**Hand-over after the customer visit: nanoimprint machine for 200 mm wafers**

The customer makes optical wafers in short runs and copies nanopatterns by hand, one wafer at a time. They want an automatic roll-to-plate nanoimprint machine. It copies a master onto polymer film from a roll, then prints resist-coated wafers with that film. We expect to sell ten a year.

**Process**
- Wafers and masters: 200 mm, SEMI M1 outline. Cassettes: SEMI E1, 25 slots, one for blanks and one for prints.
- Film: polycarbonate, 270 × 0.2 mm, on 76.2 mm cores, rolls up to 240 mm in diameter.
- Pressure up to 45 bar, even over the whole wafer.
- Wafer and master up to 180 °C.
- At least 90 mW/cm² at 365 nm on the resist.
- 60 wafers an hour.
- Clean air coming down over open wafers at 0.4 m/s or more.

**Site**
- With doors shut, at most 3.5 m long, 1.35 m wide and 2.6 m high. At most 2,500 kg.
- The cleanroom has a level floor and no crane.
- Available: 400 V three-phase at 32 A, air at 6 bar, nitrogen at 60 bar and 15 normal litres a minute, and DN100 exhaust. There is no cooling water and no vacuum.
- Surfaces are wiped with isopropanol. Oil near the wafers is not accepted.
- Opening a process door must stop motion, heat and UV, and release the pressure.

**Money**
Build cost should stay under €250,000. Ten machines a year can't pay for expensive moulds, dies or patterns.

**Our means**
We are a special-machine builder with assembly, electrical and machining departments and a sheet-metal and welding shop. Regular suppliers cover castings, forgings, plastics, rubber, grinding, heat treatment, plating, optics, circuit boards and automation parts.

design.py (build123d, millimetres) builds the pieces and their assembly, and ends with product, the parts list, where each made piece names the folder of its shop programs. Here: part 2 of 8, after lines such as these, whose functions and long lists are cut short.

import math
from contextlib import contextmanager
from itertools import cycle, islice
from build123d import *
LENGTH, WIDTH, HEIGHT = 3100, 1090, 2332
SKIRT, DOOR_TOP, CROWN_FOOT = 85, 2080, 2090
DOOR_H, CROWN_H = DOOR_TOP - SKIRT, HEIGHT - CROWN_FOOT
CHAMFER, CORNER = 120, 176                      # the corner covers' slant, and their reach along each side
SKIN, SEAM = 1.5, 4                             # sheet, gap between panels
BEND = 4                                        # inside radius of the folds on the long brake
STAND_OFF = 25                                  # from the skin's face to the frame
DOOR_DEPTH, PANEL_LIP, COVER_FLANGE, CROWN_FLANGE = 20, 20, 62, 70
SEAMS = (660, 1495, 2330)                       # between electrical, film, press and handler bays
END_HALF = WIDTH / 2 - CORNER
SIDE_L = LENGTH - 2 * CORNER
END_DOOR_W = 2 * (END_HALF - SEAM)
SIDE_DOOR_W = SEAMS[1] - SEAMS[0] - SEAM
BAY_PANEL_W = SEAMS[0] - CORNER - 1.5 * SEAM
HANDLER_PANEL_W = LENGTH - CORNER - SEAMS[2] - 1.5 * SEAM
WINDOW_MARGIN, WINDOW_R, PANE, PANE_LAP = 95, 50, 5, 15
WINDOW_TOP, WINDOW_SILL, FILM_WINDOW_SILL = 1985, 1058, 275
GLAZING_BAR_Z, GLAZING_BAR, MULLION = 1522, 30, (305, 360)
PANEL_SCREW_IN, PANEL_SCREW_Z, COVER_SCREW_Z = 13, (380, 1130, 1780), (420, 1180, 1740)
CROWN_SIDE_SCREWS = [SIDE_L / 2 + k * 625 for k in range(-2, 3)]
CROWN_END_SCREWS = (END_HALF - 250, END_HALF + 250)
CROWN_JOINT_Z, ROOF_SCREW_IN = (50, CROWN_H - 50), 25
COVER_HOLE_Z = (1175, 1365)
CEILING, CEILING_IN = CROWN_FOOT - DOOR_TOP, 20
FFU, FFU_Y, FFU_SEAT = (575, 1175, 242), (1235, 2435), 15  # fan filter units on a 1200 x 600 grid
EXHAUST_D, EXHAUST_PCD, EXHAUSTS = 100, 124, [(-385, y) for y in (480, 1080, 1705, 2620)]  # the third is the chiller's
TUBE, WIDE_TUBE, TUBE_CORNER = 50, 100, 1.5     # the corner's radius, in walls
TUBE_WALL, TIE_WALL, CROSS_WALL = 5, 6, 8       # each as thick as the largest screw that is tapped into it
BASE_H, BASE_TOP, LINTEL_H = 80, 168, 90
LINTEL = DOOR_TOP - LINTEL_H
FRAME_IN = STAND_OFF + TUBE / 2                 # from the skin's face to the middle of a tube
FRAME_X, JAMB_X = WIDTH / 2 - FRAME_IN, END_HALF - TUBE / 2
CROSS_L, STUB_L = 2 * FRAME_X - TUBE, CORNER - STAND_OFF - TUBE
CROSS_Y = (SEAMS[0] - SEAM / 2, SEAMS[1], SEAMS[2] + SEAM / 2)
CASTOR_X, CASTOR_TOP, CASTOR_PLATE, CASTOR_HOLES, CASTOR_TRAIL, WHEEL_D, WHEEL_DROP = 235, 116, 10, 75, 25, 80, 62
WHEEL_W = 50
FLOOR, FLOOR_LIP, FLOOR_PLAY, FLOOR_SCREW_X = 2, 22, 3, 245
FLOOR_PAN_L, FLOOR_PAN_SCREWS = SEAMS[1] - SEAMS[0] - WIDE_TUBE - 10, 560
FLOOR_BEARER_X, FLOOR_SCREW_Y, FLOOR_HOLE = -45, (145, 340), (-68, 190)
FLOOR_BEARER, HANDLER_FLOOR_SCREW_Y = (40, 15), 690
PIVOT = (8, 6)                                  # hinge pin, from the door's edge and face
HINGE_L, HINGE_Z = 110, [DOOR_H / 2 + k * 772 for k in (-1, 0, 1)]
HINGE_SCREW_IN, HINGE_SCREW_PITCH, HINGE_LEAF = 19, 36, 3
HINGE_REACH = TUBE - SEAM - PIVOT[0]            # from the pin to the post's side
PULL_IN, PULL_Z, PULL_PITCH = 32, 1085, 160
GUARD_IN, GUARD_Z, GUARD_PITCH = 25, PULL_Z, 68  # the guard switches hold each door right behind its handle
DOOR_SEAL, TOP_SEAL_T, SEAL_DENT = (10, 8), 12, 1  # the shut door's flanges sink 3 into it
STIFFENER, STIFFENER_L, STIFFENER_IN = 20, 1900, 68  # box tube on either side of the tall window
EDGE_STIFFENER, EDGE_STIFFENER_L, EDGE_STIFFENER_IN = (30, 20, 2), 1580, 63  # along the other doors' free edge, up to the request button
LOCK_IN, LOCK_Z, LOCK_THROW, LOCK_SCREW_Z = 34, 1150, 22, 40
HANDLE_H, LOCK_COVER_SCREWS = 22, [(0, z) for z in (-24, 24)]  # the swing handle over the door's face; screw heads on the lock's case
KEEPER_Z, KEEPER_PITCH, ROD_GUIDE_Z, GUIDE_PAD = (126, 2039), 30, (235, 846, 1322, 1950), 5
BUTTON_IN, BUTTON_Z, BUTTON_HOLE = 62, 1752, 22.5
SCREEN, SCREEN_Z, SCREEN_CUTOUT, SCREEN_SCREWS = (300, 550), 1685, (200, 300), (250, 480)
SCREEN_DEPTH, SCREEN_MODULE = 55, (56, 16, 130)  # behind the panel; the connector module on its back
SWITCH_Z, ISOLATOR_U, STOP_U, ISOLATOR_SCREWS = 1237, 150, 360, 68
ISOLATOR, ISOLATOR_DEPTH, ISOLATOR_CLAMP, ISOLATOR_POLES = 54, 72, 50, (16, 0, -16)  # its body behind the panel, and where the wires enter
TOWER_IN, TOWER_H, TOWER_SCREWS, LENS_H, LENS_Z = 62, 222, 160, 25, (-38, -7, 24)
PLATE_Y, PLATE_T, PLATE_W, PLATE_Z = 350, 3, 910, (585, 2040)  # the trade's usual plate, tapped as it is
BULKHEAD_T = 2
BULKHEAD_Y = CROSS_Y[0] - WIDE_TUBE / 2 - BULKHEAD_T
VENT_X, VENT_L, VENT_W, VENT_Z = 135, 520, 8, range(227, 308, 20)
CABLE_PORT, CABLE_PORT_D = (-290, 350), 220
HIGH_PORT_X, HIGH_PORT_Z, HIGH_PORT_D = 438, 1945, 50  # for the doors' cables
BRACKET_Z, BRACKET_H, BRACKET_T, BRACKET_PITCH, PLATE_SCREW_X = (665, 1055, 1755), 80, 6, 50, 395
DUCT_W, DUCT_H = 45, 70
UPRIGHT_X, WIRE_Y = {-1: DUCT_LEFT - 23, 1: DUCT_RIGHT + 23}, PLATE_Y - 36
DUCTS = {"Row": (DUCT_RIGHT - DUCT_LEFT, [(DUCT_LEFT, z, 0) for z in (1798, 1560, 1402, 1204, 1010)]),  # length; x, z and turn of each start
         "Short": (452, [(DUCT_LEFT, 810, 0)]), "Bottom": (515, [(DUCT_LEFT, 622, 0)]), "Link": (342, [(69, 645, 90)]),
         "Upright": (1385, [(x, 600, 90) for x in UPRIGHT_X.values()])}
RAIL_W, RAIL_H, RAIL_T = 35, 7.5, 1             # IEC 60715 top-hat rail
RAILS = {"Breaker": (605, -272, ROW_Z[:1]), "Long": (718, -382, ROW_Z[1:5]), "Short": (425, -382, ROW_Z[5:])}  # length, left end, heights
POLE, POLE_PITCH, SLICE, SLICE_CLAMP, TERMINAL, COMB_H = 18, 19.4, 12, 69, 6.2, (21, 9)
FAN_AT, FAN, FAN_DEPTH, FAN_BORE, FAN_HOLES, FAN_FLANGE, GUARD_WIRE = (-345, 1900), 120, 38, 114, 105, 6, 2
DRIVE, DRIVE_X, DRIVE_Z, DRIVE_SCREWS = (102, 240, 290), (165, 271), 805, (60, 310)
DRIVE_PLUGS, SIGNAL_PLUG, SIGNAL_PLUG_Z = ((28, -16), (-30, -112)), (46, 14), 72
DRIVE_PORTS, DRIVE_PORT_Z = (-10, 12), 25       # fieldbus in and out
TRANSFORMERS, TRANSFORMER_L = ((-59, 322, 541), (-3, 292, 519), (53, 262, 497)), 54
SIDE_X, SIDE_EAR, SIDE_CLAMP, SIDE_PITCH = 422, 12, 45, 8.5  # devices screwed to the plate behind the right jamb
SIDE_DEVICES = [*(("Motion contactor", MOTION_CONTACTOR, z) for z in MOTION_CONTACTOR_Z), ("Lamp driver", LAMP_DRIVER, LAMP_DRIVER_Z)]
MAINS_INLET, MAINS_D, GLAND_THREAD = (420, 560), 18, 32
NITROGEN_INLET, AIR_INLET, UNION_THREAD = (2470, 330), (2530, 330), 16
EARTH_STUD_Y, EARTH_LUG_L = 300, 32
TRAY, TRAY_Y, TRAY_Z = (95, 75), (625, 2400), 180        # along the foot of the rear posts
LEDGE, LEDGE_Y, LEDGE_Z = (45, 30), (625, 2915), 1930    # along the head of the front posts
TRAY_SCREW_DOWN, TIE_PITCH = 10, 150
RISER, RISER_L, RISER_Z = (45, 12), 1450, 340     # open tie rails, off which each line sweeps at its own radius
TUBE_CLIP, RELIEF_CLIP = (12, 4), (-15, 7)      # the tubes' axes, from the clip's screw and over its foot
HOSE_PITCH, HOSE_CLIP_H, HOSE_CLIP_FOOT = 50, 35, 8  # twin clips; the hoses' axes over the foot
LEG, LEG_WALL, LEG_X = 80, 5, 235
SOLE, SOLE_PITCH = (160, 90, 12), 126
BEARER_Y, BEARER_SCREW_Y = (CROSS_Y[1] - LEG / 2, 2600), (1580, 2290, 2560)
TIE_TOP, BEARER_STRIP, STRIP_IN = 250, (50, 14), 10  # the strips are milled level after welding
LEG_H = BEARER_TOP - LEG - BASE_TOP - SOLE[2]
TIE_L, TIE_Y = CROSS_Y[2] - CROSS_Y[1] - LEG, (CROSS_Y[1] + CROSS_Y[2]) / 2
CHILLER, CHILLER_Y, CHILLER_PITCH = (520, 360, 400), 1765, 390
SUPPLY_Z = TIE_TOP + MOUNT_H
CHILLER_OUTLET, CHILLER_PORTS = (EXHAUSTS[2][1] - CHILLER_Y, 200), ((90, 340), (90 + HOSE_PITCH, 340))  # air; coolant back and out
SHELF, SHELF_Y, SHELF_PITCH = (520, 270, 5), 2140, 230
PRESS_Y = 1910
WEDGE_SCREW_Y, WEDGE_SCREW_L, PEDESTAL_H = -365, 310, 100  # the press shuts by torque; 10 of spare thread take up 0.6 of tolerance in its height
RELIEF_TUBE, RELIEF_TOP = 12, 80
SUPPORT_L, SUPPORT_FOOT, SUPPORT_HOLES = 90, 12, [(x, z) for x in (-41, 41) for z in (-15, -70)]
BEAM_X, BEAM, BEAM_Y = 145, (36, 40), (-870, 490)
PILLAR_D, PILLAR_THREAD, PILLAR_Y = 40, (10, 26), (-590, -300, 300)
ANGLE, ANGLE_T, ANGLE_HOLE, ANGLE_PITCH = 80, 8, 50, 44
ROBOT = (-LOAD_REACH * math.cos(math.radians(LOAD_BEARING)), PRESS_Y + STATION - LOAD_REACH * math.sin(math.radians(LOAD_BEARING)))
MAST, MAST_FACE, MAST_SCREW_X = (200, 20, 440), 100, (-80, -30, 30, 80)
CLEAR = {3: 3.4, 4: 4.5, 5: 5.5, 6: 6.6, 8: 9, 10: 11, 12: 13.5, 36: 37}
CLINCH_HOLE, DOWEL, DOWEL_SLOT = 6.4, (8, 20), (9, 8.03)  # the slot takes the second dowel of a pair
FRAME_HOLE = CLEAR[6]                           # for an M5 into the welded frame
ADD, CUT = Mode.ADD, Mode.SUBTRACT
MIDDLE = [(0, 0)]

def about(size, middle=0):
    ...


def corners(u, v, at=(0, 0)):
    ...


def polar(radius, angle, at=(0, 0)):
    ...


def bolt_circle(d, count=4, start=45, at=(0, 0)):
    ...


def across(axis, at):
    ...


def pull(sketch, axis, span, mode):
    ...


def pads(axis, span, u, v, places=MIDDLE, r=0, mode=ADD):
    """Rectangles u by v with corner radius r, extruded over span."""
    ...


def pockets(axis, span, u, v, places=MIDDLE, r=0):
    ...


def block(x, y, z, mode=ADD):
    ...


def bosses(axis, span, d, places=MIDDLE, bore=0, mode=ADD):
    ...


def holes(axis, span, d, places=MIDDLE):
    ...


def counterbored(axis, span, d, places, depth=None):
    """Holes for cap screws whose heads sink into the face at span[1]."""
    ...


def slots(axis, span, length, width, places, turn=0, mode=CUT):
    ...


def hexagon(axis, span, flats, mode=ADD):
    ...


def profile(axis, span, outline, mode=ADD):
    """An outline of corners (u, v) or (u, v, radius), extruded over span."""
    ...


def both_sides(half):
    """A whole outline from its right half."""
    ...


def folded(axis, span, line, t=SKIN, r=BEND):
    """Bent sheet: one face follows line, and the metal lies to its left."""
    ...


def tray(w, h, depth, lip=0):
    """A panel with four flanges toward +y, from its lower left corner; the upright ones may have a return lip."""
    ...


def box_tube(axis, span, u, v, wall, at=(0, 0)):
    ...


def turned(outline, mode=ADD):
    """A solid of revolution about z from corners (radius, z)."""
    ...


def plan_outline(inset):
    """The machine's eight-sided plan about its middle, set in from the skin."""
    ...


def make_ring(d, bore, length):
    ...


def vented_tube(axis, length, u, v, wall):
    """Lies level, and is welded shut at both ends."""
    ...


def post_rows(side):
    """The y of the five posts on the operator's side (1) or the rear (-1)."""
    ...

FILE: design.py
def make_castor_fork():
    """The origin is the middle of its top plate."""
    axle, plate, half = (CASTOR_TRAIL, -WHEEL_DROP), CASTOR_HOLES + 20, WHEEL_W / 2
    with BuildPart() as fork:
        pads("z", (-4, 0), plate, plate, r=8)
        bosses("z", (-18, -4), 72)
        for cheek in ((-half - 4, -half), (half, half + 4)):
            profile("y", cheek, [(-20, -16), (axle[0] - 8, axle[1] - 12, 8), (axle[0] + 14, axle[1] - 12, 8), (20, -16)])
        bosses("y", (-half - 4, half + 4), 12, [axle])
        holes("z", (-4, 0), CLEAR[8], corners(CASTOR_HOLES, CASTOR_HOLES))
    return fork.part


def make_castor_wheel():
    with BuildPart() as wheel:
        bosses("y", about(WHEEL_W - 0.4), WHEEL_D)
        fillet(wheel.edges().filter_by(GeomType.CIRCLE), 4)
        for dish in ((-WHEEL_W / 2, 6 - WHEEL_W / 2), (WHEEL_W / 2 - 6, WHEEL_W / 2)):
            bosses("y", dish, 58, bore=26, mode=CUT)
        holes("y", about(WHEEL_W), 12.1)
    return wheel.part


def end_floor(length):
    """From the sill, over which its lip is folded, to the first cross member; the origin lies on the sill's upper front edge."""
    neck, half, jamb = END_HALF - TUBE - FLOOR_PLAY, CROSS_L / 2 - FLOOR_PLAY, TUBE + FLOOR_PLAY
    folded("x", about(2 * neck), [(jamb, FLOOR), (-FLOOR, FLOOR), (-FLOOR, FLOOR - FLOOR_LIP)], FLOOR, FLOOR)
    profile("z", (0, FLOOR), both_sides([(half - 60, jamb), (half, jamb + 60), (half, length)]))
    holes("z", (0, FLOOR), CLEAR[5], [(x, TUBE / 2) for x in about(2 * FLOOR_SCREW_X)])


def make_bay_floor():
    with BuildPart() as floor:
        end_floor(CROSS_Y[0] - ANGLE / 2 - STAND_OFF - 1)
        holes("z", (0, FLOOR), CLEAR[5], [(FLOOR_BEARER_X, y - STAND_OFF) for y in FLOOR_SCREW_Y])
        holes("z", (0, FLOOR), CLEAR[6], [(FLOOR_HOLE[0], FLOOR_HOLE[1] - STAND_OFF)])
    return floor.part


def make_handler_floor():
    with BuildPart() as floor:
        end_floor(LENGTH - CROSS_Y[2] - SOLE[1] / 2 - STAND_OFF - 1)
        holes("z", (0, FLOOR), CLEAR[5], [(0, HANDLER_FLOOR_SCREW_Y - STAND_OFF)])
    return floor.part


def make_floor_pan():
    """The clean air leaves through its slots"""
    with BuildPart() as pan:
        pads("z", (0, FLOOR), 2 * FRAME_X + TUBE - 10, FLOOR_PAN_L, r=5)
        slots("z", (0, FLOOR), 120, 8, [(x, k * 60) for x in (-390, 390) for k in range(-5, 6)])
        holes("z", (0, FLOOR), CLEAR[5], corners(2 * FRAME_X, FLOOR_PAN_SCREWS))
    return pan.part


# ======================================================================== Top band

def crown_screws(inset):
    """Round the plan, about its middle."""
    return ([(x, u - SIDE_L / 2) for x in about(WIDTH - 2 * inset) for u in CROWN_SIDE_SCREWS]
            + [(u - END_HALF, y) for y in about(LENGTH - 2 * inset) for u in CROWN_END_SCREWS])


def make_ceiling_plate():
    outlets = [(x, y - LENGTH / 2) for x, y in EXHAUSTS]
    with BuildPart() as plate:
        profile("z", (0, CEILING), plan_outline(CEILING_IN))
        pockets("z", (0, CEILING), FFU[0] - 2 * FFU_SEAT, FFU[1] - 2 * FFU_SEAT, [(0, y - LENGTH / 2) for y in FFU_Y], 10)
        holes("z", (0, CEILING), EXHAUST_D + 2, outlets)
        holes("z", (0, CEILING), 5, [p for at in outlets for p in bolt_circle(EXHAUST_PCD, 3, 90, at)])
        holes("z", (0, CEILING), FRAME_HOLE, crown_screws(FRAME_IN))
        holes("z", (0, CEILING), HIGH_PORT_D, [(UPRIGHT_X[1], WIRE_Y - LENGTH / 2)])
    return plate.part


def crown_panel(w, screws):
    tray(w, CROWN_H, CROWN_FLANGE)
    holes("z", (0, SKIN), FRAME_HOLE, [(u, FRAME_IN) for u in screws])
    holes("z", (CROWN_H - SKIN, CROWN_H), CLINCH_HOLE, [(u, ROOF_SCREW_IN) for u in screws])
    holes("x", (0, w), CLINCH_HOLE, [(FRAME_IN, z) for z in CROWN_JOINT_Z])


def make_crown_end_panel():
    with BuildPart() as panel:
        crown_panel(2 * END_HALF, CROWN_END_SCREWS)
    return panel.part


def make_crown_side_panel():
    with BuildPart() as panel:
        crown_panel(SIDE_L, CROWN_SIDE_SCREWS)
        holes("y", (0, SKIN), CLEAR[4], [(SIDE_L - TOWER_IN, z) for z in about(TOWER_SCREWS, CROWN_H / 2)])
        holes("y", (0, SKIN), 16, [(SIDE_L - TOWER_IN, CROWN_H / 2)])
    return panel.part


def corner_section(height, screw_heights):
    """The origin is where the two sides of the machine would meet."""
    folded("z", (0, height), [(COVER_FLANGE, CORNER), (0, CORNER), (0, CHAMFER), (CHAMFER, 0), (CORNER, 0), (CORNER, COVER_FLANGE)])
    for axis in "xy":
        holes(axis, (CORNER - SKIN, CORNER), FRAME_HOLE, [(FRAME_IN, z) for z in screw_heights])


def make_crown_corner():
    with BuildPart() as cover:
        corner_section(CROWN_H, CROWN_JOINT_Z)
    return cover.part


def make_roof():
    with BuildPart() as roof:
        profile("z", (0, SKIN), plan_outline(0.5))
        pockets("z", (0, SKIN), FFU[0] + 6, FFU[1] + 6, [(0, y - LENGTH / 2) for y in FFU_Y], 3)
        holes("z", (0, SKIN), EXHAUST_D + 12, [(x, y - LENGTH / 2) for x, y in EXHAUSTS])
        holes("z", (0, SKIN), CLEAR[5], crown_screws(ROOF_SCREW_IN))
    return roof.part


def make_fan_filter_unit():
    w, length, h = FFU
    with BuildPart() as unit:
        pads("z", (0, h), w, length, r=3)
        pockets("z", (0, 4), w - 2 * FFU_SEAT, length - 2 * FFU_SEAT)
        for d in range(120, 401, 40):
            bosses("z", (h - 12, h), d, bore=d - 24, mode=CUT)
    return unit.part


def make_exhaust_spigot():
    with BuildPart() as spigot:
        bosses("z", (0, 245), EXHAUST_D, bore=EXHAUST_D - 2)
        bosses("z", (0, 2), 140, bore=EXHAUST_D - 2)
        holes("z", (0, 2), CLEAR[5], bolt_circle(EXHAUST_PCD, 3, 90))
    return spigot.part


def make_exhaust_pipe():
    """From the chiller's outlet, whose root is the origin, up into its spigot."""
    out, top, r = EXHAUSTS[2][0] + CHILLER[0] / 2, CROWN_FOOT + 40 - SUPPLY_Z - CHILLER_OUTLET[1], EXHAUST_D / 2 - 1
    with BuildPart() as pipe:
        with BuildLine(Plane.XZ) as way:
            FilletPolyline((0, 0), (out, 0), (out, top), radius=EXHAUST_D)
        with BuildSketch(Plane.YZ):
            Circle(r)
            Circle(r - 0.8, mode=CUT)
        sweep(path=way.line)
    return pipe.part


def tower_front(span, flank, mode=ADD):
    """The signal tower's bowed front, back to y = flank."""
    with BuildSketch(across("z", span[0])) as sketch:
        with BuildLine():
            Polyline((-46, -24), (-46, flank), (46, flank), (46, -24))
            ThreePointArc((46, -24), (0, -46), (-46, -24))
        make_face()
    pull(sketch, "z", span, mode)


def make_signal_tower():
    with BuildPart() as tower:
        tower_front(about(TOWER_H), -12)
        for z in LENS_Z:
            tower_front(about(LENS_H, z), -22, CUT)
        pads("y", (-12, 0), 100, TOWER_H + 2, r=5)
        holes("y", (-10, 0), 4, [(0, z) for z in about(TOWER_SCREWS)])
    return tower.part


def make_tower_lens():
    with BuildPart() as lens:
        tower_front(about(LENS_H), -22)
    return lens.part


# ======================================================================== Covers, panels and doors

def make_corner_cover():
    with BuildPart() as cover:
        corner_section(DOOR_H, [z - SKIRT for z in COVER_SCREW_Z])
    return cover.part


def make_drilled_corner_cover():
    with BuildPart() as cover:
        corner_section(DOOR_H, [z - SKIRT for z in COVER_SCREW_Z])
        with BuildSketch(Plane((CHAMFER / 2, CHAMFER / 2, 0), x_dir=(0, 0, 1), z_dir=(1, 1, 0))):
            with Locations(*[(z - SKIRT, 0) for z in COVER_HOLE_Z]):
                Circle(4)
        extrude(amount=2 * SKIN, both=True, mode=CUT)
    return cover.part


def window(w, sill, bar=False, mullion=None):
    """The opening in a door or panel w wide."""
    height, middle = WINDOW_TOP - sill, (WINDOW_TOP + sill) / 2 - SKIRT
    with BuildSketch(across("y", 0)) as sketch:
        with Locations((w / 2, middle)):
            RectangleRounded(w - 2 * WINDOW_MARGIN, height, WINDOW_R)
        if bar:
            with Locations((w / 2, GLAZING_BAR_Z - SKIRT)):
                Rectangle(w, GLAZING_BAR, mode=CUT)
        if mullion:
            with Locations((mullion[0], GLAZING_BAR_Z - SKIRT)):
                Rectangle(mullion[1] - mullion[0], height, align=(Align.MIN, Align.MAX), mode=CUT)
    pull(sketch, "y", (0, SKIN), CUT)


def fixed_panel(w):
    tray(w, DOOR_H, STAND_OFF, PANEL_LIP)
    holes("y", (STAND_OFF - SKIN, STAND_OFF), CLINCH_HOLE, panel_screws(w))


def panel_screws(w):
    return [(u, z - SKIRT) for u in (PANEL_SCREW_IN, w - PANEL_SCREW_IN) for z in PANEL_SCREW_Z]


def make_operator_panel():
    screen, isolator = (BAY_PANEL_W / 2, SCREEN_Z - SKIRT), (ISOLATOR_U, SWITCH_Z - SKIRT)
    with BuildPart() as panel:
        fixed_panel(BAY_PANEL_W)
        pockets("y", (0, SKIN), *SCREEN_CUTOUT, [screen], 3)
        holes("y", (0, SKIN), CLEAR[5], corners(*SCREEN_SCREWS, screen))
        pockets("y", (0, SKIN), 56, 56, [isolator], 2)
        holes("y", (0, SKIN), CLEAR[4], corners(ISOLATOR_SCREWS, ISOLATOR_SCREWS, isolator))
        holes("y", (0, SKIN), BUTTON_HOLE, [(STOP_U, SWITCH_Z - SKIRT)])  # IEC 60947-5-1, 22 mm
    return panel.part


def make_rear_bay_panel():
    with BuildPart() as panel:
        fixed_panel(BAY_PANEL_W)
        holes("y", (0, SKIN), GLAND_THREAD + 0.5, [(SEAMS[0] - SEAM / 2 - MAINS_INLET[0], MAINS_INLET[1] - SKIRT)])
    return panel.part


def make_handler_panel():
    with BuildPart() as panel:
        fixed_panel(HANDLER_PANEL_W)
        window(HANDLER_PANEL_W, WINDOW_SILL, True, MULLION)
        holes("y", (0, SKIN), BUTTON_HOLE, [(HANDLER_PANEL_W - BUTTON_IN, BUTTON_Z - SKIRT)])
    return panel.part


def make_rear_handler_panel():
    with BuildPart() as panel:
        fixed_panel(HANDLER_PANEL_W)
        holes("y", (0, SKIN), UNION_THREAD + 0.5, [(LENGTH - CORNER - SEAM - y, z - SKIRT) for y, z in (NITROGEN_INLET, AIR_INLET)])
    return panel.part


def door_leaf(w, pull_handle=True):
    """Hinged at x = 0, where its flange is notched for the hinges."""
    tray(w, DOOR_H, DOOR_DEPTH)
    pockets("y", (0, DOOR_DEPTH), 2 * (BEND + SKIN + 1), HINGE_L + 2, [(0, z) for z in HINGE_Z])
    if pull_handle:
        holes("y", (0, SKIN), CLEAR[5], [(w - PULL_IN, z) for z in about(PULL_PITCH, PULL_Z - SKIRT)])


def make_electrical_door():
    u, z = END_DOOR_W - LOCK_IN, LOCK_Z - SKIRT
    with BuildPart() as door:
        door_leaf(END_DOOR_W, False)
        holes("y", (0, SKIN), 16, [(u, z)])
        holes("y", (0, SKIN), CLEAR[4], lock_screws((u, z)))
        pockets("y", (0, SKIN), 25, 72, [(u, z - 122)], 2)
    return door.part


def make_film_door():
    with BuildPart() as door:
        door_leaf(SIDE_DOOR_W)
        window(SIDE_DOOR_W, FILM_WINDOW_SILL)
    return door.part


def make_door_stiffener():
    with BuildPart() as tube:
        box_tube("z", about(STIFFENER_L), STIFFENER, STIFFENER, SKIN, (0, STIFFENER / 2))
    return tube.part


def make_edge_stiffener():
    w, depth, wall = EDGE_STIFFENER
    with BuildPart() as tube:
        box_tube("z", (0, EDGE_STIFFENER_L), w, depth, wall, (0, depth / 2))
    return tube.part


def make_press_door():
    with BuildPart() as door:
        door_leaf(SIDE_DOOR_W)
        window(SIDE_DOOR_W, WINDOW_SILL, True)
        holes("y", (0, SKIN), BUTTON_HOLE, [(u, BUTTON_Z - SKIRT) for u in (BUTTON_IN, SIDE_DOOR_W - BUTTON_IN)])
    return door.part


def make_cassette_door():
    with BuildPart() as door:
        door_leaf(END_DOOR_W)
        window(END_DOOR_W, WINDOW_SILL)
    return door.part


def make_service_door():
    with BuildPart() as door:
        door_leaf(SIDE_DOOR_W)
    return door.part


def make_pane(w, sill):
    """Tinted polycarbonate that stops UV, bonded behind the opening; isopropanol can craze acrylic."""
    with BuildPart() as pane:
        pads("y", (0, PANE), w - 2 * (WINDOW_MARGIN - PANE_LAP), WINDOW_TOP - sill + 2 * PANE_LAP, r=WINDOW_R + PANE_LAP)
    return pane.part


def make_film_pane():
    return make_pane(SIDE_DOOR_W, FILM_WINDOW_SILL)


def make_press_pane():
    return make_pane(SIDE_DOOR_W, WINDOW_SILL)


def make_handler_pane():
    return make_pane(HANDLER_PANEL_W, WINDOW_SILL)


def make_cassette_pane():
    return make_pane(END_DOOR_W, WINDOW_SILL)


# ======================================================================== Door furniture and controls

def make_hinge_frame_leaf():
    """About its pin; it wraps round the post's edge."""
    post = STAND_OFF - PIVOT[1]
    face, side = post - HINGE_LEAF, (HINGE_REACH, HINGE_REACH + HINGE_LEAF)
    with BuildPart() as leaf:
        block((5, side[1]), (face, post), about(HINGE_L))
        block(side, (face, post + 30), about(60))
        for arm in ((-HINGE_L / 2, -30), (30, HINGE_L / 2)):
            profile("z", arm, [(0, -4), (34, -4, 8), (34, face), (7, face), (5, 8), (0, 2)])
            bosses("z", arm, 8)
        bosses("z", about(60), 4)
        bosses("y", (8, face), 19, [(16, z) for z in about(38)])
        block((24, 36), (7, face), about(15))
        holes("x", side, CLEAR[5], [(post + HINGE_SCREW_IN, z) for z in about(HINGE_SCREW_PITCH)])
    return leaf.part


def make_hinge_door_leaf():
    plate = (SKIN - PIVOT[1], SKIN - PIVOT[1] + HINGE_LEAF)
    with BuildPart() as leaf:
        pads("y", plate, 34, 59.6, [(16, 0)], 4)
        bosses("z", about(59.6), 8)
        block((2, 26), (plate[1], 2), about(24))
        block((2, 16), (2, 5), about(8))
        holes("z", about(60), 4.1)
        bosses("y", (plate[1], plate[1] + 4), 10, [(24, z) for z in (-20, 20)])
        for cross in ((6, 1.2), (1.2, 6)):
            pockets("y", (plate[1] + 2, plate[1] + 4), *cross, [(24, z) for z in (-20, 20)])
    return leaf.part


def make_pull_handle():
    with BuildPart() as handle:
        pads("y", (-24, 0), 36, 190, r=7)
        fillet(handle.faces().sort_by(Axis.Y)[0].edges(), 4)
        pockets("x", (-18, 8), 17, 136, [(-8.5, 0)])
        holes("y", (-12, 0), 5, [(0, z) for z in about(PULL_PITCH)])
    return handle.part


def make_guard_switch():
    ears = [(0, z) for z in about(GUARD_PITCH)]
    with BuildPart() as switch:
        pads("y", (0, 16), 25, 88, r=3)
        holes("y", (0, 16), CLEAR[4], ears)
        pockets("y", (3, 16), 25, 22, ears)
    return switch.part


def make_guard_target():
    with BuildPart() as target:
        pads("y", (0, STAND_OFF - SKIN - 16), 25, 88, r=3)
    return target.part


def make_door_seal(w):
    """On the frame, behind the sides and the top of a shut door w wide. The top strip is thicker, and beds on the tube's round corner.
    On the hinge side it is cut back where the flange swings."""
    strip, t = DOOR_SEAL
    span, dent = (STAND_OFF - t, STAND_OFF), (STAND_OFF - t, STAND_OFF - t + SEAL_DENT)
    with BuildPart() as seal:
        block((-SKIN, w + SKIN), span, (strip, DOOR_H))
        block((SEAM - SKIN, w + SKIN - strip), span, (0, DOOR_H - strip), CUT)
        block((-SKIN, w + SKIN), (span[0], span[0] + TOP_SEAL_T), (DOOR_H - strip, DOOR_H))
        pockets("x", (-SKIN, w + SKIN), TUBE, LINTEL_H, [(FRAME_IN, DOOR_H - LINTEL_H / 2)], TUBE_CORNER * TUBE_WALL)
        pockets("y", dent, 2 * SKIN, DOOR_H, [(x, DOOR_H / 2) for x in about(w - SKIN, w / 2)])
        block((0, w), dent, (DOOR_H - 2 * SKIN, DOOR_H), CUT)
        block((SEAM - SKIN, 2 * strip), (span[0], DOOR_DEPTH + 2), (0, DOOR_H), CUT)
    return seal.part


def lock_screws(at=(0, 0)):
    return [(at[0] - side * 13, at[1] + side * LOCK_SCREW_Z) for side in (-1, 1)]


def make_handle_dish():
    """About the lever's axis on the door's face; the key stands in its cylinder."""
    with BuildPart() as dish:
        pads("y", (-6, 0), 36, 275, [(0, -25)], 8)
        pads("y", (-HANDLE_H, -6), 36, 88, [(0, 68.5)], 8)
        pads("y", (0, 14), 24, 70, [(0, -122)], 2)
        block(about(2.5), (-HANDLE_H - 8, -HANDLE_H), about(8, 68))
        bosses("x", about(5), 24, [(-HANDLE_H - 17, 68)])
        holes("x", about(5), 5, [(-HANDLE_H - 23, 68)])
        holes("y", (-6, 0), 12.1)
        holes("y", (-5, 0), 4, lock_screws())
    return dish.part


def make_handle_lever():
    with BuildPart() as lever:
        pads("y", (-HANDLE_H, -6.1), 26, 168, [(0, -70)], 10)
        bosses("y", (-6.1, 0.1), 12)
        bosses("y", (0.1, 1.4), 15)
        pads("y", (1.4, 16), 8, 8)
    return lever.part


def make_lock_case():
    with BuildPart() as case:
        pads("y", (SKIN, 17), 40, 100, r=5)
        pockets("y", (7.9, 11.1), 14.2, 100)
        for side in (-1, 1):
            block((0, side * 16.4), (7.9, 11.1), (side * -(6 + LOCK_THROW), side * 44), CUT)
        holes("y", (3, 15), 24.2)
        holes("y", (SKIN, 17), 14.1)
        counterbored("y", (SKIN, 17), 4, lock_screws(), 1)
        pockets("y", (12, 17), 10, 26, [(x, 0) for x in about(40)], 2)
        bosses("y", (17, 20), 9, LOCK_COVER_SCREWS)
        pockets("y", (18.5, 20), 9, 1.2, LOCK_COVER_SCREWS)
    return case.part


def make_lock_pinion():
    with BuildPart() as pinion:
        bosses("y", (3.1, 14.9), 24)
        bosses("y", (2, 20), 14)
        hexagon("y", (20, 23), 10)
        pockets("y", (2, 16), 8, 8)
    return pinion.part


def make_lock_rod(reach, guides, cranked):
    """Thrown, from the pinion's axis toward +z: rack, flat rod with a slot at each guide, and roller."""
    line = [(11, 38), (11, 66), (19, 80), (19, 186), (11, 200), (11, reach + 6)] if cranked else [(11, 38), (11, reach + 6)]
    with BuildPart() as rod:
        folded("x", about(14), line, 3, 3)
        profile("y", (8, 11), [(0, 38), (12.3, 38), (12.3, -6), (16.3, -6), (16.3, 44), (0, 44)])
        bosses("x", (-7, 14), 9, [(9.5, reach)])
        slots("y", (8, 11), LOCK_THROW + 8, 7.2, [(0, z + LOCK_THROW / 2) for z in guides], 90)
    return rod.part


def make_upper_lock_rod():
    return make_lock_rod(KEEPER_Z[1] - LOCK_Z - 6, [z - LOCK_Z for z in ROD_GUIDE_Z[2:]], False)


def make_lower_lock_rod():
    return make_lock_rod(LOCK_Z - KEEPER_Z[0] - 6, [LOCK_Z - z for z in ROD_GUIDE_Z[:2]], True)


def make_guide_pad():
    with BuildPart() as pad:
        pads("y", (0, GUIDE_PAD), 28, 34, r=2)
        holes("y", (0, GUIDE_PAD), 5)
    return pad.part


def make_rod_guide():
    with BuildPart() as guide:
        pads("y", (SKIN + GUIDE_PAD, 14), 28, 34, r=2)
        pockets("y", (7.9, 14), 14.3, 34)
        bosses("y", (7.9, 12), 7)
        holes("y", (SKIN, 12), 5.2)
    return guide.part


def make_keeper():
    """y is measured from the face of the shut door."""
    with BuildPart() as keeper:
        pads("y", (15, STAND_OFF), 30, 48, r=2)
        profile("z", about(20), [(15, STAND_OFF), (15, 4.9), (9, 4.9), (9, 2.5), (19, 2.5, 2), (19, STAND_OFF)])
        holes("y", (15, STAND_OFF), CLEAR[5], [(0, z) for z in about(KEEPER_PITCH)])
    return keeper.part


def make_panel_pc():
    w, back, h = SCREEN_MODULE[0], SCREEN_DEPTH + SCREEN_MODULE[1], SCREEN_MODULE[2]
    with BuildPart() as pc:
        pads("y", (-22, 0), *SCREEN, r=8)
        chamfer(pc.faces().sort_by(Axis.Y)[0].edges(), 2)
        pockets("y", (-22, -20), SCREEN[0] - 28, SCREEN[1] - 36)
        pads("y", (0, SCREEN_DEPTH), SCREEN_CUTOUT[0] - 2, SCREEN_CUTOUT[1] - 2, r=3)
        pads("y", (SCREEN_DEPTH, back), w, h, r=2)
        pockets("y", (back - 2, back), 3, h, ways(4, 6, [0], -12))
        holes("y", (-12, 0), 5, corners(*SCREEN_SCREWS))
    return pc.part


def make_touch_screen():
    with BuildPart() as screen:
        pads("y", (-22, -20), SCREEN[0] - 28, SCREEN[1] - 36)
    return screen.part


def make_main_switch():
    shoulder = ISOLATOR_DEPTH - 10
    with BuildPart() as switch:
        pads("y", (-24, 0), 88, 88, r=6)
        pads("y", (0, shoulder), ISOLATOR, ISOLATOR, r=2)
        pads("y", (shoulder, ISOLATOR_DEPTH), ISOLATOR, 26)
        holes("y", (shoulder - 5, shoulder), 8, [(x, z) for x in ISOLATOR_POLES for z in (-20, 20)])
        holes("y", (-24, -4), 10.1)
        holes("y", (-10, -4), 16.2)
        holes("y", (-10, 0), 4, corners(ISOLATOR_SCREWS, ISOLATOR_SCREWS))
    return switch.part


def make_main_switch_knob():
    with BuildPart() as knob:
        bosses("y", (-30, -24.1), 54)
        pads("y", (-52, -30), 15, 62, r=6)
        bosses("y", (-24.1, -9.9), 10)
        bosses("y", (-9.9, -4.1), 16)
    return knob.part


def make_stop_button_collar():
    with BuildPart() as collar:
        bosses("y", (-4, 0), 112)
        bosses("y", (-14, -4), 36)
        bosses("y", (0, 16), 22)
        pads("y", (16, 55), 13, 13)
        holes("y", (-14, 0), 12.1)
        holes("y", (-8, 0), 16.2)
    return collar.part


def make_stop_button():
    with BuildPart() as button:
        bosses("y", (-34, -19), 56)
        fillet(button.faces().sort_by(Axis.Y)[0].edges(), 9)
        bosses("y", (-19, -8), 12)
        bosses("y", (-8, -5), 16)
    return button.part


def make_request_button():
    with BuildPart() as button:
        bosses("y", (-6, 0), 32)
        fillet(button.faces().sort_by(Axis.Y)[0].edges(), 3)
        bosses("y", (0, 18), 22)
    return button.part


def make_button_nut():
    return make_ring(29, 22, 6)


# ======================================================================== Electrical bay
# What sits on the mounting plate has its origin on the plate's face and stands out toward -y.

def bulkhead_screws():
    return [p for z in BRACKET_Z for p in corners(2 * FRAME_X, BRACKET_PITCH, (0, z))]


def make_bulkhead():
    foot = BASE_TOP + FLOOR
    with BuildPart() as wall:
        block(about(2 * FRAME_X + TUBE - 10), (0, BULKHEAD_T), (1, LINTEL - foot - 1))
        slots("y", (0, BULKHEAD_T), VENT_L, VENT_W, [(VENT_X, z - foot) for z in VENT_Z])
        holes("y", (0, BULKHEAD_T), CABLE_PORT_D, [(CABLE_PORT[0], CABLE_PORT[1] - foot)])
        holes("y", (0, BULKHEAD_T), HIGH_PORT_D, [(x, HIGH_PORT_Z - foot) for x in about(2 * HIGH_PORT_X)])
        holes("y", (0, BULKHEAD_T), FRAME_HOLE, [(x, z - foot) for x, z in bulkhead_screws()])
    return wall.part


def make_plate_bracket():
    """A Z from the post, where its origin is, to the back of the mounting plate."""
    reach, web, screw = PLATE_Y + PLATE_T - BULKHEAD_Y, -35, PLATE_SCREW_X - FRAME_X
    with BuildPart() as bracket:
        folded("z", about(BRACKET_H), [(15, 0), (web, 0), (web, reach + BRACKET_T), (screw - 18, reach + BRACKET_T)], BRACKET_T, 2 * BRACKET_T)
        holes("y", (-BRACKET_T, 0), FRAME_HOLE, [(0, z) for z in about(BRACKET_PITCH)])
        holes("y", (reach, reach + BRACKET_T), 6, [(screw, 0)])
    return bracket.part


def strip_screws(length):
    """Along a duct or a rail."""
    return [(u, 0) for u in ((120, length / 2, length - 120) if length > 1000 else (40, length - 40))]


def make_mounting_plate():
    fixings = {4: [polar(u, turn, (x, z)) for length, starts in DUCTS.values() for x, z, turn in starts for u, _ in strip_screws(length)]
               + [(SIDE_X, v) for _, size, z in SIDE_DEVICES for _, v in side_screws(size, z)],
               5: [(left + u, z) for length, left, heights in RAILS.values() for z in heights for u, _ in strip_screws(length)]
               + [p for x in DRIVE_X for p in corners(*DRIVE_SCREWS, (x, DRIVE_Z))],
               CLEAR[6]: [(x, z) for x in about(2 * PLATE_SCREW_X) for z in BRACKET_Z],
               FAN_BORE: [FAN_AT],
               CLEAR[4]: corners(FAN_HOLES, FAN_HOLES, FAN_AT),
               25: [(x, PLATE_Z[1] - 25) for x in about(PLATE_W - 100)]}  # for slings
    with BuildPart() as plate:
        block(about(PLATE_W), (0, PLATE_T), (0, PLATE_Z[1] - PLATE_Z[0]))
        for d, places in fixings.items():
            holes("y", (0, PLATE_T), d, [(x, z - PLATE_Z[0]) for x, z in places])
    return plate.part


def duct_slots(length, pitch=15):
    return [u for u, _ in ways(int(length // pitch), pitch, [0], length / 2)]


def make_duct(length):
    half, top = DUCT_W / 2, 1.5 - DUCT_H
    side = [(0, half), (top + 7, half), (top + 7, half - 2.4), (top + 3, half - 2.4), (top + 3, half - 1.5), (top, half - 1.5),
            (top, half - 3.5), (top + 8.5, half - 3.5), (top + 8.5, half - 2), (-2, half - 2)]
    with BuildPart() as duct:
        profile("x", (0, length), side + [(y, -z) for y, z in reversed(side)])
        pockets("z", about(DUCT_W), 6, 48, [(u, -36) for u in duct_slots(length)])
        slots("y", (-2, 0), 10, CLEAR[4], strip_screws(length))  # the duct is sold with a slotted floor
    return duct.part

def make_duct_cover(length):
    half, top = DUCT_W / 2, 1.5 - DUCT_H
    side = [(-DUCT_H, half), (top + 6.5, half), (top + 6.5, half - 1.3), (top + 4, half - 2.2), (top + 3.1, half - 2.2), (top + 3.1, half - 1.3), (top, half - 1.3)]
    with BuildPart() as cover:
        profile("x", (0, length), side + [(y, -z) for y, z in reversed(side)])
    return cover.part


def make_device_rail(length):
    side = [(0, 13.5), (RAIL_T - RAIL_H, 13.5), (RAIL_T - RAIL_H, RAIL_W / 2), (-RAIL_H, RAIL_W / 2), (-RAIL_H, 13.5 - RAIL_T), (-RAIL_T, 13.5 - RAIL_T)]
    with BuildPart() as rail:
        profile("x", (0, length), side + [(y, -z) for y, z in reversed(side)])
        holes("y", (-RAIL_T, 0), CLEAR[5], strip_screws(length))
    return rail.part


def rail_housing(w, *tiers):
    """A housing that snaps onto the top-hat rail; tiers are (height, depth), from the back to the front."""
    lip = RAIL_W / 2
    side, back = [(-RAIL_H, lip), (RAIL_T - RAIL_H, lip), (RAIL_T - RAIL_H, lip - 0.6), (-3, lip + 0.5)], -3
    for height, depth in tiers:
        side += [(back, height / 2), (-depth, height / 2)]
        back = -depth
    profile("x", about(w), side + [(y, -z) for y, z in reversed(side)])


def ways(count, pitch, heights, middle=0):
    return [(middle + pitch * (k - (count - 1) / 2), z) for k in range(count) for z in heights]


def make_residual_current_breaker():
    with BuildPart() as breaker:
        rail_housing(4 * POLE + 4, (98, 52), (48, 74))
        holes("y", (-52, -46), 7, ways(4, POLE_PITCH, (-39, 39)))
        pockets("y", (-74, -67), 13, 32, [(28, 6)])
        pads("y", (-84, -67), 9, 8, [(28, 16)])
        pockets("y", (-74, -68), 15, 14, [(13, -15)])
        pads("y", (-76, -68), 11, 10, [(13, -15)])  # test button
    return breaker.part


def make_breaker(poles):
    w = POLE + (poles - 1) * POLE_PITCH
    with BuildPart() as breaker:
        rail_housing(w, (94, 52), (48, 74))
        holes("y", (-52, -46), 7, ways(poles, POLE_PITCH, (-38, 38)))
        pockets("y", (-74, -62), 10, 20, ways(poles, POLE_PITCH, [-10]))
        pads("y", (-83, -62), w - 1, 5, [(0, -1)])  # the toggles' bar, switched on
        pockets("y", (-74, -73), w - 3, 10, [(0, 10)])
        holes("z", (35, 47), 4, ways(poles, POLE_PITCH, [-32]))
    return breaker.part


def make_comb_busbar(poles, height):
    with BuildPart() as comb:
        block(about(poles * POLE_PITCH - 1), (-44, -20), (47, 47 + height))
        bosses("z", (36, 47), 4, ways(poles, POLE_PITCH, [-32]))
    return comb.part


def make_power_supply():
    with BuildPart() as supply:
        rail_housing(74, (134, 108), (112, 116))
        pads("y", (-120, -108), 42, 18, [(0, z) for z in (-58, 58)])
        holes("y", (-120, -114), 5, ways(4, 10, (-58, 58)))
        holes("y", (-116, -112), 4, [(26, z) for z in (30, 40)])  # voltage trimmer and lamp
        for side in (-1, 1):
            pockets("z", (side * 65, side * 67), 26, 5, ways(2, 32, range(-90, -10, 12)))
    return supply.part


def make_soft_contactor():
    with BuildPart() as contactor:
        rail_housing(49, (104, 116))
        holes("y", (-116, -108), 8, ways(2, 14, (-42, 42), -7))
        holes("y", (-116, -110), 3.5, ways(3, 5, (-42, 42), 15))
        bosses("y", (-116, -113), 8, [(16, z) for z in (-12, 14)], bore=5, mode=CUT)  # ramp trimmers
        pockets("y", (-116, -113), 49, 10, [(0, -23)])
    return contactor.part


def make_relay_heat_sink():
    with BuildPart() as sink:
        rail_housing(50, (92, 84))
        pockets("z", about(92), 16, 5, [(17, -y) for y in range(20, 80, 10)])
    return sink.part


def make_solid_state_relay():
    with BuildPart() as relay:
        pads("y", (-115, -84), 24, 92, [(-13, 0)])
        holes("y", (-115, -109), 4, ways(2, 12, (-38, 38), -13) + [(-9, 14)])
    return relay.part


def make_service_socket():
    with BuildPart() as socket:
        rail_housing(46, (76, 48), (48, 66))
        holes("y", (-66, -49), 39)
        holes("y", (-49, -32), 5, ways(2, 19, [0]))
        holes("y", (-48, -42), 5, ways(3, 11, [-31]))
    return socket.part


def make_relay_socket():
    with BuildPart() as socket:
        rail_housing(15.8, (82, 50))
        pockets("y", (-50, -34), 16, 32)
        pockets("y", (-34, -28), 8, 24)
        holes("y", (-50, -45), 4, ways(2, 7, (-33, 33)))
    return socket.part


def make_relay():
    with BuildPart() as relay:
        pads("y", (-72, -34), 13, 31)
        pads("y", (-34, -28), 8, 24)
    return relay.part


def make_terminals(count):
    with BuildPart() as terminals:
        rail_housing(TERMINAL * count - 0.2, (62, 38), (40, 52))
        holes("y", (-52, -46), 3.6, ways(count, TERMINAL, (-13, 13)))
        pockets("y", (-52, -48), TERMINAL * count, 5)  # for bridges
        if count > 1:
            pockets("y", (-52, -36), 0.6, 62, ways(count - 1, TERMINAL, [0]))
    return terminals.part


def make_fuse_terminal_group():
    with BuildPart() as terminals:
        rail_housing(40, (62, 48))
        pads("y", (-66, -48), 6.6, 46, ways(5, 8, [0]))
    return terminals.part


def make_embedded_pc():
    with BuildPart() as pc:
        rail_housing(316, (108, 95))
        pockets("y", (-95, -94), 1.5, 108, [(x, 0) for x in (-92, -66, 20, 44)])
        pockets("y", (-95, -92), 7, 46, [(x, -18) for x in (-78, 34, 142)])
        pockets("y", (-95, -93), 68, 46, [(-24, -18)])
        holes("y", (-95, -93), 17, [(142, 32)])
        pockets("y", (-95, -82), 14, 14, ways(2, 26, (-32, -8, 16, 38), -122))
        pockets("z", (52, 54), 3, 60, ways(12, 25, [-55]))
    return pc.part


def make_bus_terminals(count):
    with BuildPart() as terminals:
        rail_housing(SLICE * count, (104, 68))
        pads("y", (-75, -68), SLICE - 1, 100, ways(count, SLICE, [0]))
        pockets("y", (-75, -73), 6, 12, ways(count, SLICE, [38]))
        pockets("y", (-75, -SLICE_CLAMP), 8, 4, ways(count, SLICE, (-38, -20, -2, 16)))
    return terminals.part


def make_pressure_terminal():
    ports = [(0, -4), (0, -38)]
    with BuildPart() as terminal:
        rail_housing(2 * SLICE + 1, (106, 66))
        bosses("y", (-80, -66), 13, ports)
        holes("y", (-80, -70), 4, ports)
        pockets("y", (-66, -65), 14, 16, [(0, 28)])
    return terminal.part


def make_network_switch():
    with BuildPart() as switch:
        rail_housing(75, (104, 75))
        pockets("y", (-75, -62), 12, 14, [(22, z) for z in (-33, -13, 7, 27)] + [(-3, -33), (-26, -33)])
    return switch.part


def drive_sockets(mode):
    """Four feedback sockets, the display and the DC link's socket reach from the case through its front."""
    span = (-DRIVE[1], 20 - DRIVE[1])
    slots("y", span, 34, 9, [(x, 114) for x in (-32, -13, 11, 30)], 90, mode)
    pads("y", span, 40, 10, [(-18, 48)], mode=mode)
    pads("y", span, 13, 32, [(-33, -35)], mode=mode)


def make_servo_drive():
    w, depth, h = DRIVE
    with BuildPart() as case:
        pads("y", (20 - depth, 0), w, h)
        pads("y", (-3, 0), w - 10, DRIVE_SCREWS[1] + 16, r=4)
        holes("y", (-3, 0), CLEAR[5], corners(*DRIVE_SCREWS))
        pockets("z", (h / 2 - 3, h / 2), 22, 6, ways(3, 30, range(-200, -20, 16)))
        drive_sockets(ADD)
    return case.part


def make_servo_drive_front():
    w, depth, h = DRIVE
    with BuildPart() as face:
        pads("y", (-depth, 20 - depth), w, h, r=2)
        drive_sockets(CUT)
        pockets("y", (-depth, 8 - depth), *SIGNAL_PLUG, [(0, SIGNAL_PLUG_Z)])
        holes("y", (-depth, 2 - depth), 16, [(33, 46)])
        pockets("y", (-depth, 12 - depth), 15, 14, [(x, DRIVE_PORT_Z) for x in DRIVE_PORTS])
        pockets("y", (-depth, 4 - depth), w - 14, 150, [(0, -66)])
        pockets("y", (-depth, 12 - depth), 20, 44, DRIVE_PLUGS)
    return face.part


def make_drive_plug():
    with BuildPart() as plug:
        pads("y", (-26, 0), 20, 44)
        holes("y", (-26, -18), 5, [(0, k * 8) for k in range(-2, 3)])
    return plug.part


def make_signal_plug():
    with BuildPart() as plug:
        pads("y", (-24, 0), *SIGNAL_PLUG)
        holes("y", (-24, -18), 2.5, ways(10, 4, [0]))
    return plug.part


def make_bay_fan():
    """From the back of the mounting plate."""
    with BuildPart() as fan:
        bosses("y", (0, FAN_DEPTH), FAN - 2)
        for flange in ((0, FAN_FLANGE), (FAN_DEPTH - FAN_FLANGE, FAN_DEPTH)):
            pads("y", flange, FAN, FAN, r=7)
        holes("y", (0, FAN_DEPTH), FAN_BORE)
        holes("y", (0, FAN_FLANGE), 4, corners(FAN_HOLES, FAN_HOLES))
        pads("y", (FAN_DEPTH - 3, FAN_DEPTH), FAN, 6)
        bosses("y", (4, FAN_DEPTH), 44)
        for turn in (0, 60, 120):  # the blades
            slots("y", (12, 14), FAN_BORE - 4, 38, MIDDLE, turn, ADD)
    return fan.part


def make_finger_guard():
    eyes, front = corners(FAN_HOLES, FAN_HOLES), (-GUARD_WIRE, 0)
    with BuildPart() as guard:
        for turn in (45, -45):
            slots("y", front, FAN_HOLES * math.sqrt(2), GUARD_WIRE, MIDDLE, turn, ADD)
        bosses("y", front, 9, eyes)
        holes("y", front, CLEAR[4], eyes)
        for d in range(FAN, 20, -14):
            bosses("y", (-2 * GUARD_WIRE, -GUARD_WIRE), d, bore=d - 2 * GUARD_WIRE)
    return guard.part


def make_current_transformer():
    with BuildPart() as core:
        pads("x", about(42), 48, 66, r=4)
        pads("z", (33, 39), 22, 30, [(-8, 0)])
        bosses("x", about(TRANSFORMER_L), 20)
        pockets("y", (-24, -22), 42, 1.5, [(0, -10)])
        holes("x", about(TRANSFORMER_L), 6)
    return core.part


def make_device_row(device, count, pitch):
    """Like devices, coupled side by side."""
    with BuildPart() as row:
        rail_housing(pitch * (count - 1), (44, 20))
        with GridLocations(pitch, 0, count, 1):
            add(device)
    return row.part


def side_screws(size, z=0):
    return [(0, v) for v in about(size[2] + SIDE_EAR, z)]


def make_side_device(size):
    """A housing with two ears, and five clamps above and below."""
    w, depth, h = size
    with BuildPart() as device:
        pads("y", (-depth, 0), w, h, r=2)
        pads("y", (-3, 0), 20, h + 2 * SIDE_EAR, r=3)
        holes("y", (-3, 0), CLEAR[4], side_screws(size))
        holes("y", (-depth, 6 - depth), 5, ways(5, SIDE_PITCH, about(h - 14)))
        for side in (-1, 1):
            holes("z", (side * (h / 2 - 6), side * h / 2), 3, ways(5, SIDE_PITCH, [-SIDE_CLAMP]))
    return device.part


# ======================================================================== Inlets and cable ways

def make_cable_gland():
    """Its shoulder lies on z = 0, with the thread below."""
    with BuildPart() as gland:
        bosses("z", (-9, 12), GLAND_THREAD)
        hexagon("z", (0, 5), 36)
        hexagon("z", (12, 24), 36)
        turned([(0, 24), (18, 24), (17, 29), (12, 33), (0, 33)])
        holes("z", (-9, 33), MAINS_D)
        holes("z", (-9, 12), 25)
    return gland.part


def make_bulkhead_union(tube):
    """For a tube from either side; its shoulder lies on z = 0."""
    with BuildPart() as union:
        bosses("z", (-14, 0), UNION_THREAD)
        bosses("z", (-18, 10), 11)
        hexagon("z", (0, 6), 22)
        for end in ((-30, -18), (10, 22)):
            hexagon("z", end, 13)
            holes("z", end, tube)
        holes("z", (-30, 22), tube - 2)
    return union.part


def make_earth_stud():
    with BuildPart() as stud:
        bosses("z", (0, 4), 15)
        bosses("z", (4, 18), 8)
    return stud.part


def make_earth_lug():
    with BuildPart() as lug:
        slots("z", (0, 1.5), 28, 15, [(6.5, 0)], mode=ADD)
        bosses("x", (17, EARTH_LUG_L), 7, [(0, 3.5)])
        holes("x", (22, EARTH_LUG_L), 5, [(0, 3.5)])
        holes("z", (0, 1.5), 8.4)
    return lug.part


def make_tube_clip():
    reach, r = TUBE_CLIP
    with BuildPart() as clip:
        block((-7, reach), about(13), (0, 2))
        bosses("y", about(13), 2 * r, [TUBE_CLIP])
        holes("y", about(13), 6, [TUBE_CLIP])
        holes("z", (0, 2), CLEAR[6])
    return clip.part


def make_twin_tube_clip():
    reach, r = RELIEF_CLIP
    with BuildPart() as clip:
        add(make_tube_clip())
        block((reach, -7), about(13), (0, 2))
        bosses("y", about(13), 2 * r, [RELIEF_CLIP])
        holes("y", about(13), RELIEF_TUBE, [RELIEF_CLIP])
    return clip.part


def make_hose_clip():
    with BuildPart() as clip:
        pads("z", (0, HOSE_CLIP_H + 9), HOSE_PITCH + 20, 16, r=3)
        holes("y", about(16), 8, [(x, HOSE_CLIP_H) for x in about(HOSE_PITCH)])
        pockets("y", about(16), 6.5, 10, [(x, HOSE_CLIP_H + 5) for x in about(HOSE_PITCH)])
        counterbored("z", (0, HOSE_CLIP_H + 9), 6, MIDDLE, HOSE_CLIP_H + 9 - HOSE_CLIP_FOOT)
    return clip.part


def make_riser():
    w, h = RISER
    with BuildPart() as rail:
        block((0, RISER_L), (-h, 0), about(w))
        block((0, RISER_L), (-h, -2), about(w - 4), CUT)
        pockets("z", about(w), 12, 4, [(u, -7) for u in duct_slots(RISER_L, TIE_PITCH)])
        holes("y", (-2, 0), CLEAR[4], strip_screws(RISER_L))
    return rail.part


def cable_tray(size, span, posts, side):
    """An open channel against the posts' inner faces, which lie at x = 0, with slots for cable ties."""
    w, h = size
    left, right = sorted((0, -side * w))
    folded("y", (0, span[1] - span[0]), [(left, h), (left, 0), (right, 0), (right, h)])
    ties = ways(int((span[1] - span[0]) // TIE_PITCH), TIE_PITCH, about(w - 28, (left + right) / 2), (span[1] - span[0]) / 2)
    slots("z", (0, SKIN), 12, 4, [(x, y) for y, x in ties], 90)
    fixings = [(y - span[0], h - TRAY_SCREW_DOWN) for y in posts]
    holes("x", (0, -side * SKIN), FRAME_HOLE, fixings)
    holes("x", (-side * (w - SKIN), -side * w), 8, fixings)  # for the key


def make_cable_tray():
    with BuildPart() as channel:
        cable_tray(TRAY, TRAY_Y, post_rows(-1)[1:4], -1)
    return channel.part


def make_cable_ledge():
    with BuildPart() as channel:
        cable_tray(LEDGE, LEDGE_Y, post_rows(1)[1:], 1)
    return channel.part


# ======================================================================== Stand, table and supplies

def make_sole_plate():
    with BuildPart() as sole:
        pads("z", (0, SOLE[2]), *SOLE[:2], r=5)
        holes("z", (0, SOLE[2]), CLEAR[8] + 1, [(x, 0) for x in about(SOLE_PITCH)] + MIDDLE)  # wide, since one weldment is screwed to another
    return sole.part


def make_stand_leg():
    with BuildPart() as leg:
        box_tube("z", (0, LEG_H), LEG, LEG, LEG_WALL)
    return leg.part


def make_stand_bearer():
    with BuildPart() as bearer:
        box_tube("y", (0, BEARER_Y[1] - BEARER_Y[0]), LEG, LEG, LEG_WALL)
    return bearer.part


def make_bearer_strip():
    w, t = BEARER_STRIP
    with BuildPart() as strip:
        block(about(w), (STRIP_IN, BEARER_Y[1] - BEARER_Y[0] - STRIP_IN), (0, t))
        holes("z", (0, t), 10, [(0, y - BEARER_Y[0]) for y in BEARER_SCREW_Y])
    return strip.part


def make_stand_cross_tube():
    with BuildPart() as tube:
        vented_tube("x", 2 * LEG_X - LEG, LEG, LEG, LEG_WALL)
    return tube.part


def make_stand_tie():
    with BuildPart() as tie:
        box_tube("y", about(TIE_L), TUBE, TUBE, TIE_WALL)
        holes("z", (0, TUBE / 2), 6, [(0, y - TIE_Y) for y in about(CHILLER_PITCH, CHILLER_Y) + about(SHELF_PITCH, SHELF_Y)])
    return tie.part


def table_screws():
    return [(x, y) for x in (-LEG_X, LEG_X) for y in BEARER_SCREW_Y]


def pedestal_screws():
    return [(x, PRESS_Y + WEDGE_SCREW_Y - SUPPORT_L / 2) for x in about(128)]


def beam_pillars():
    return [(x, PRESS_Y + y) for x in (-BEAM_X, BEAM_X) for y in PILLAR_Y]


def mast_screws():
    return [(ROBOT[0] + x, ROBOT[1] + MAST_FACE + MAST[1] / 2) for x in MAST_SCREW_X]
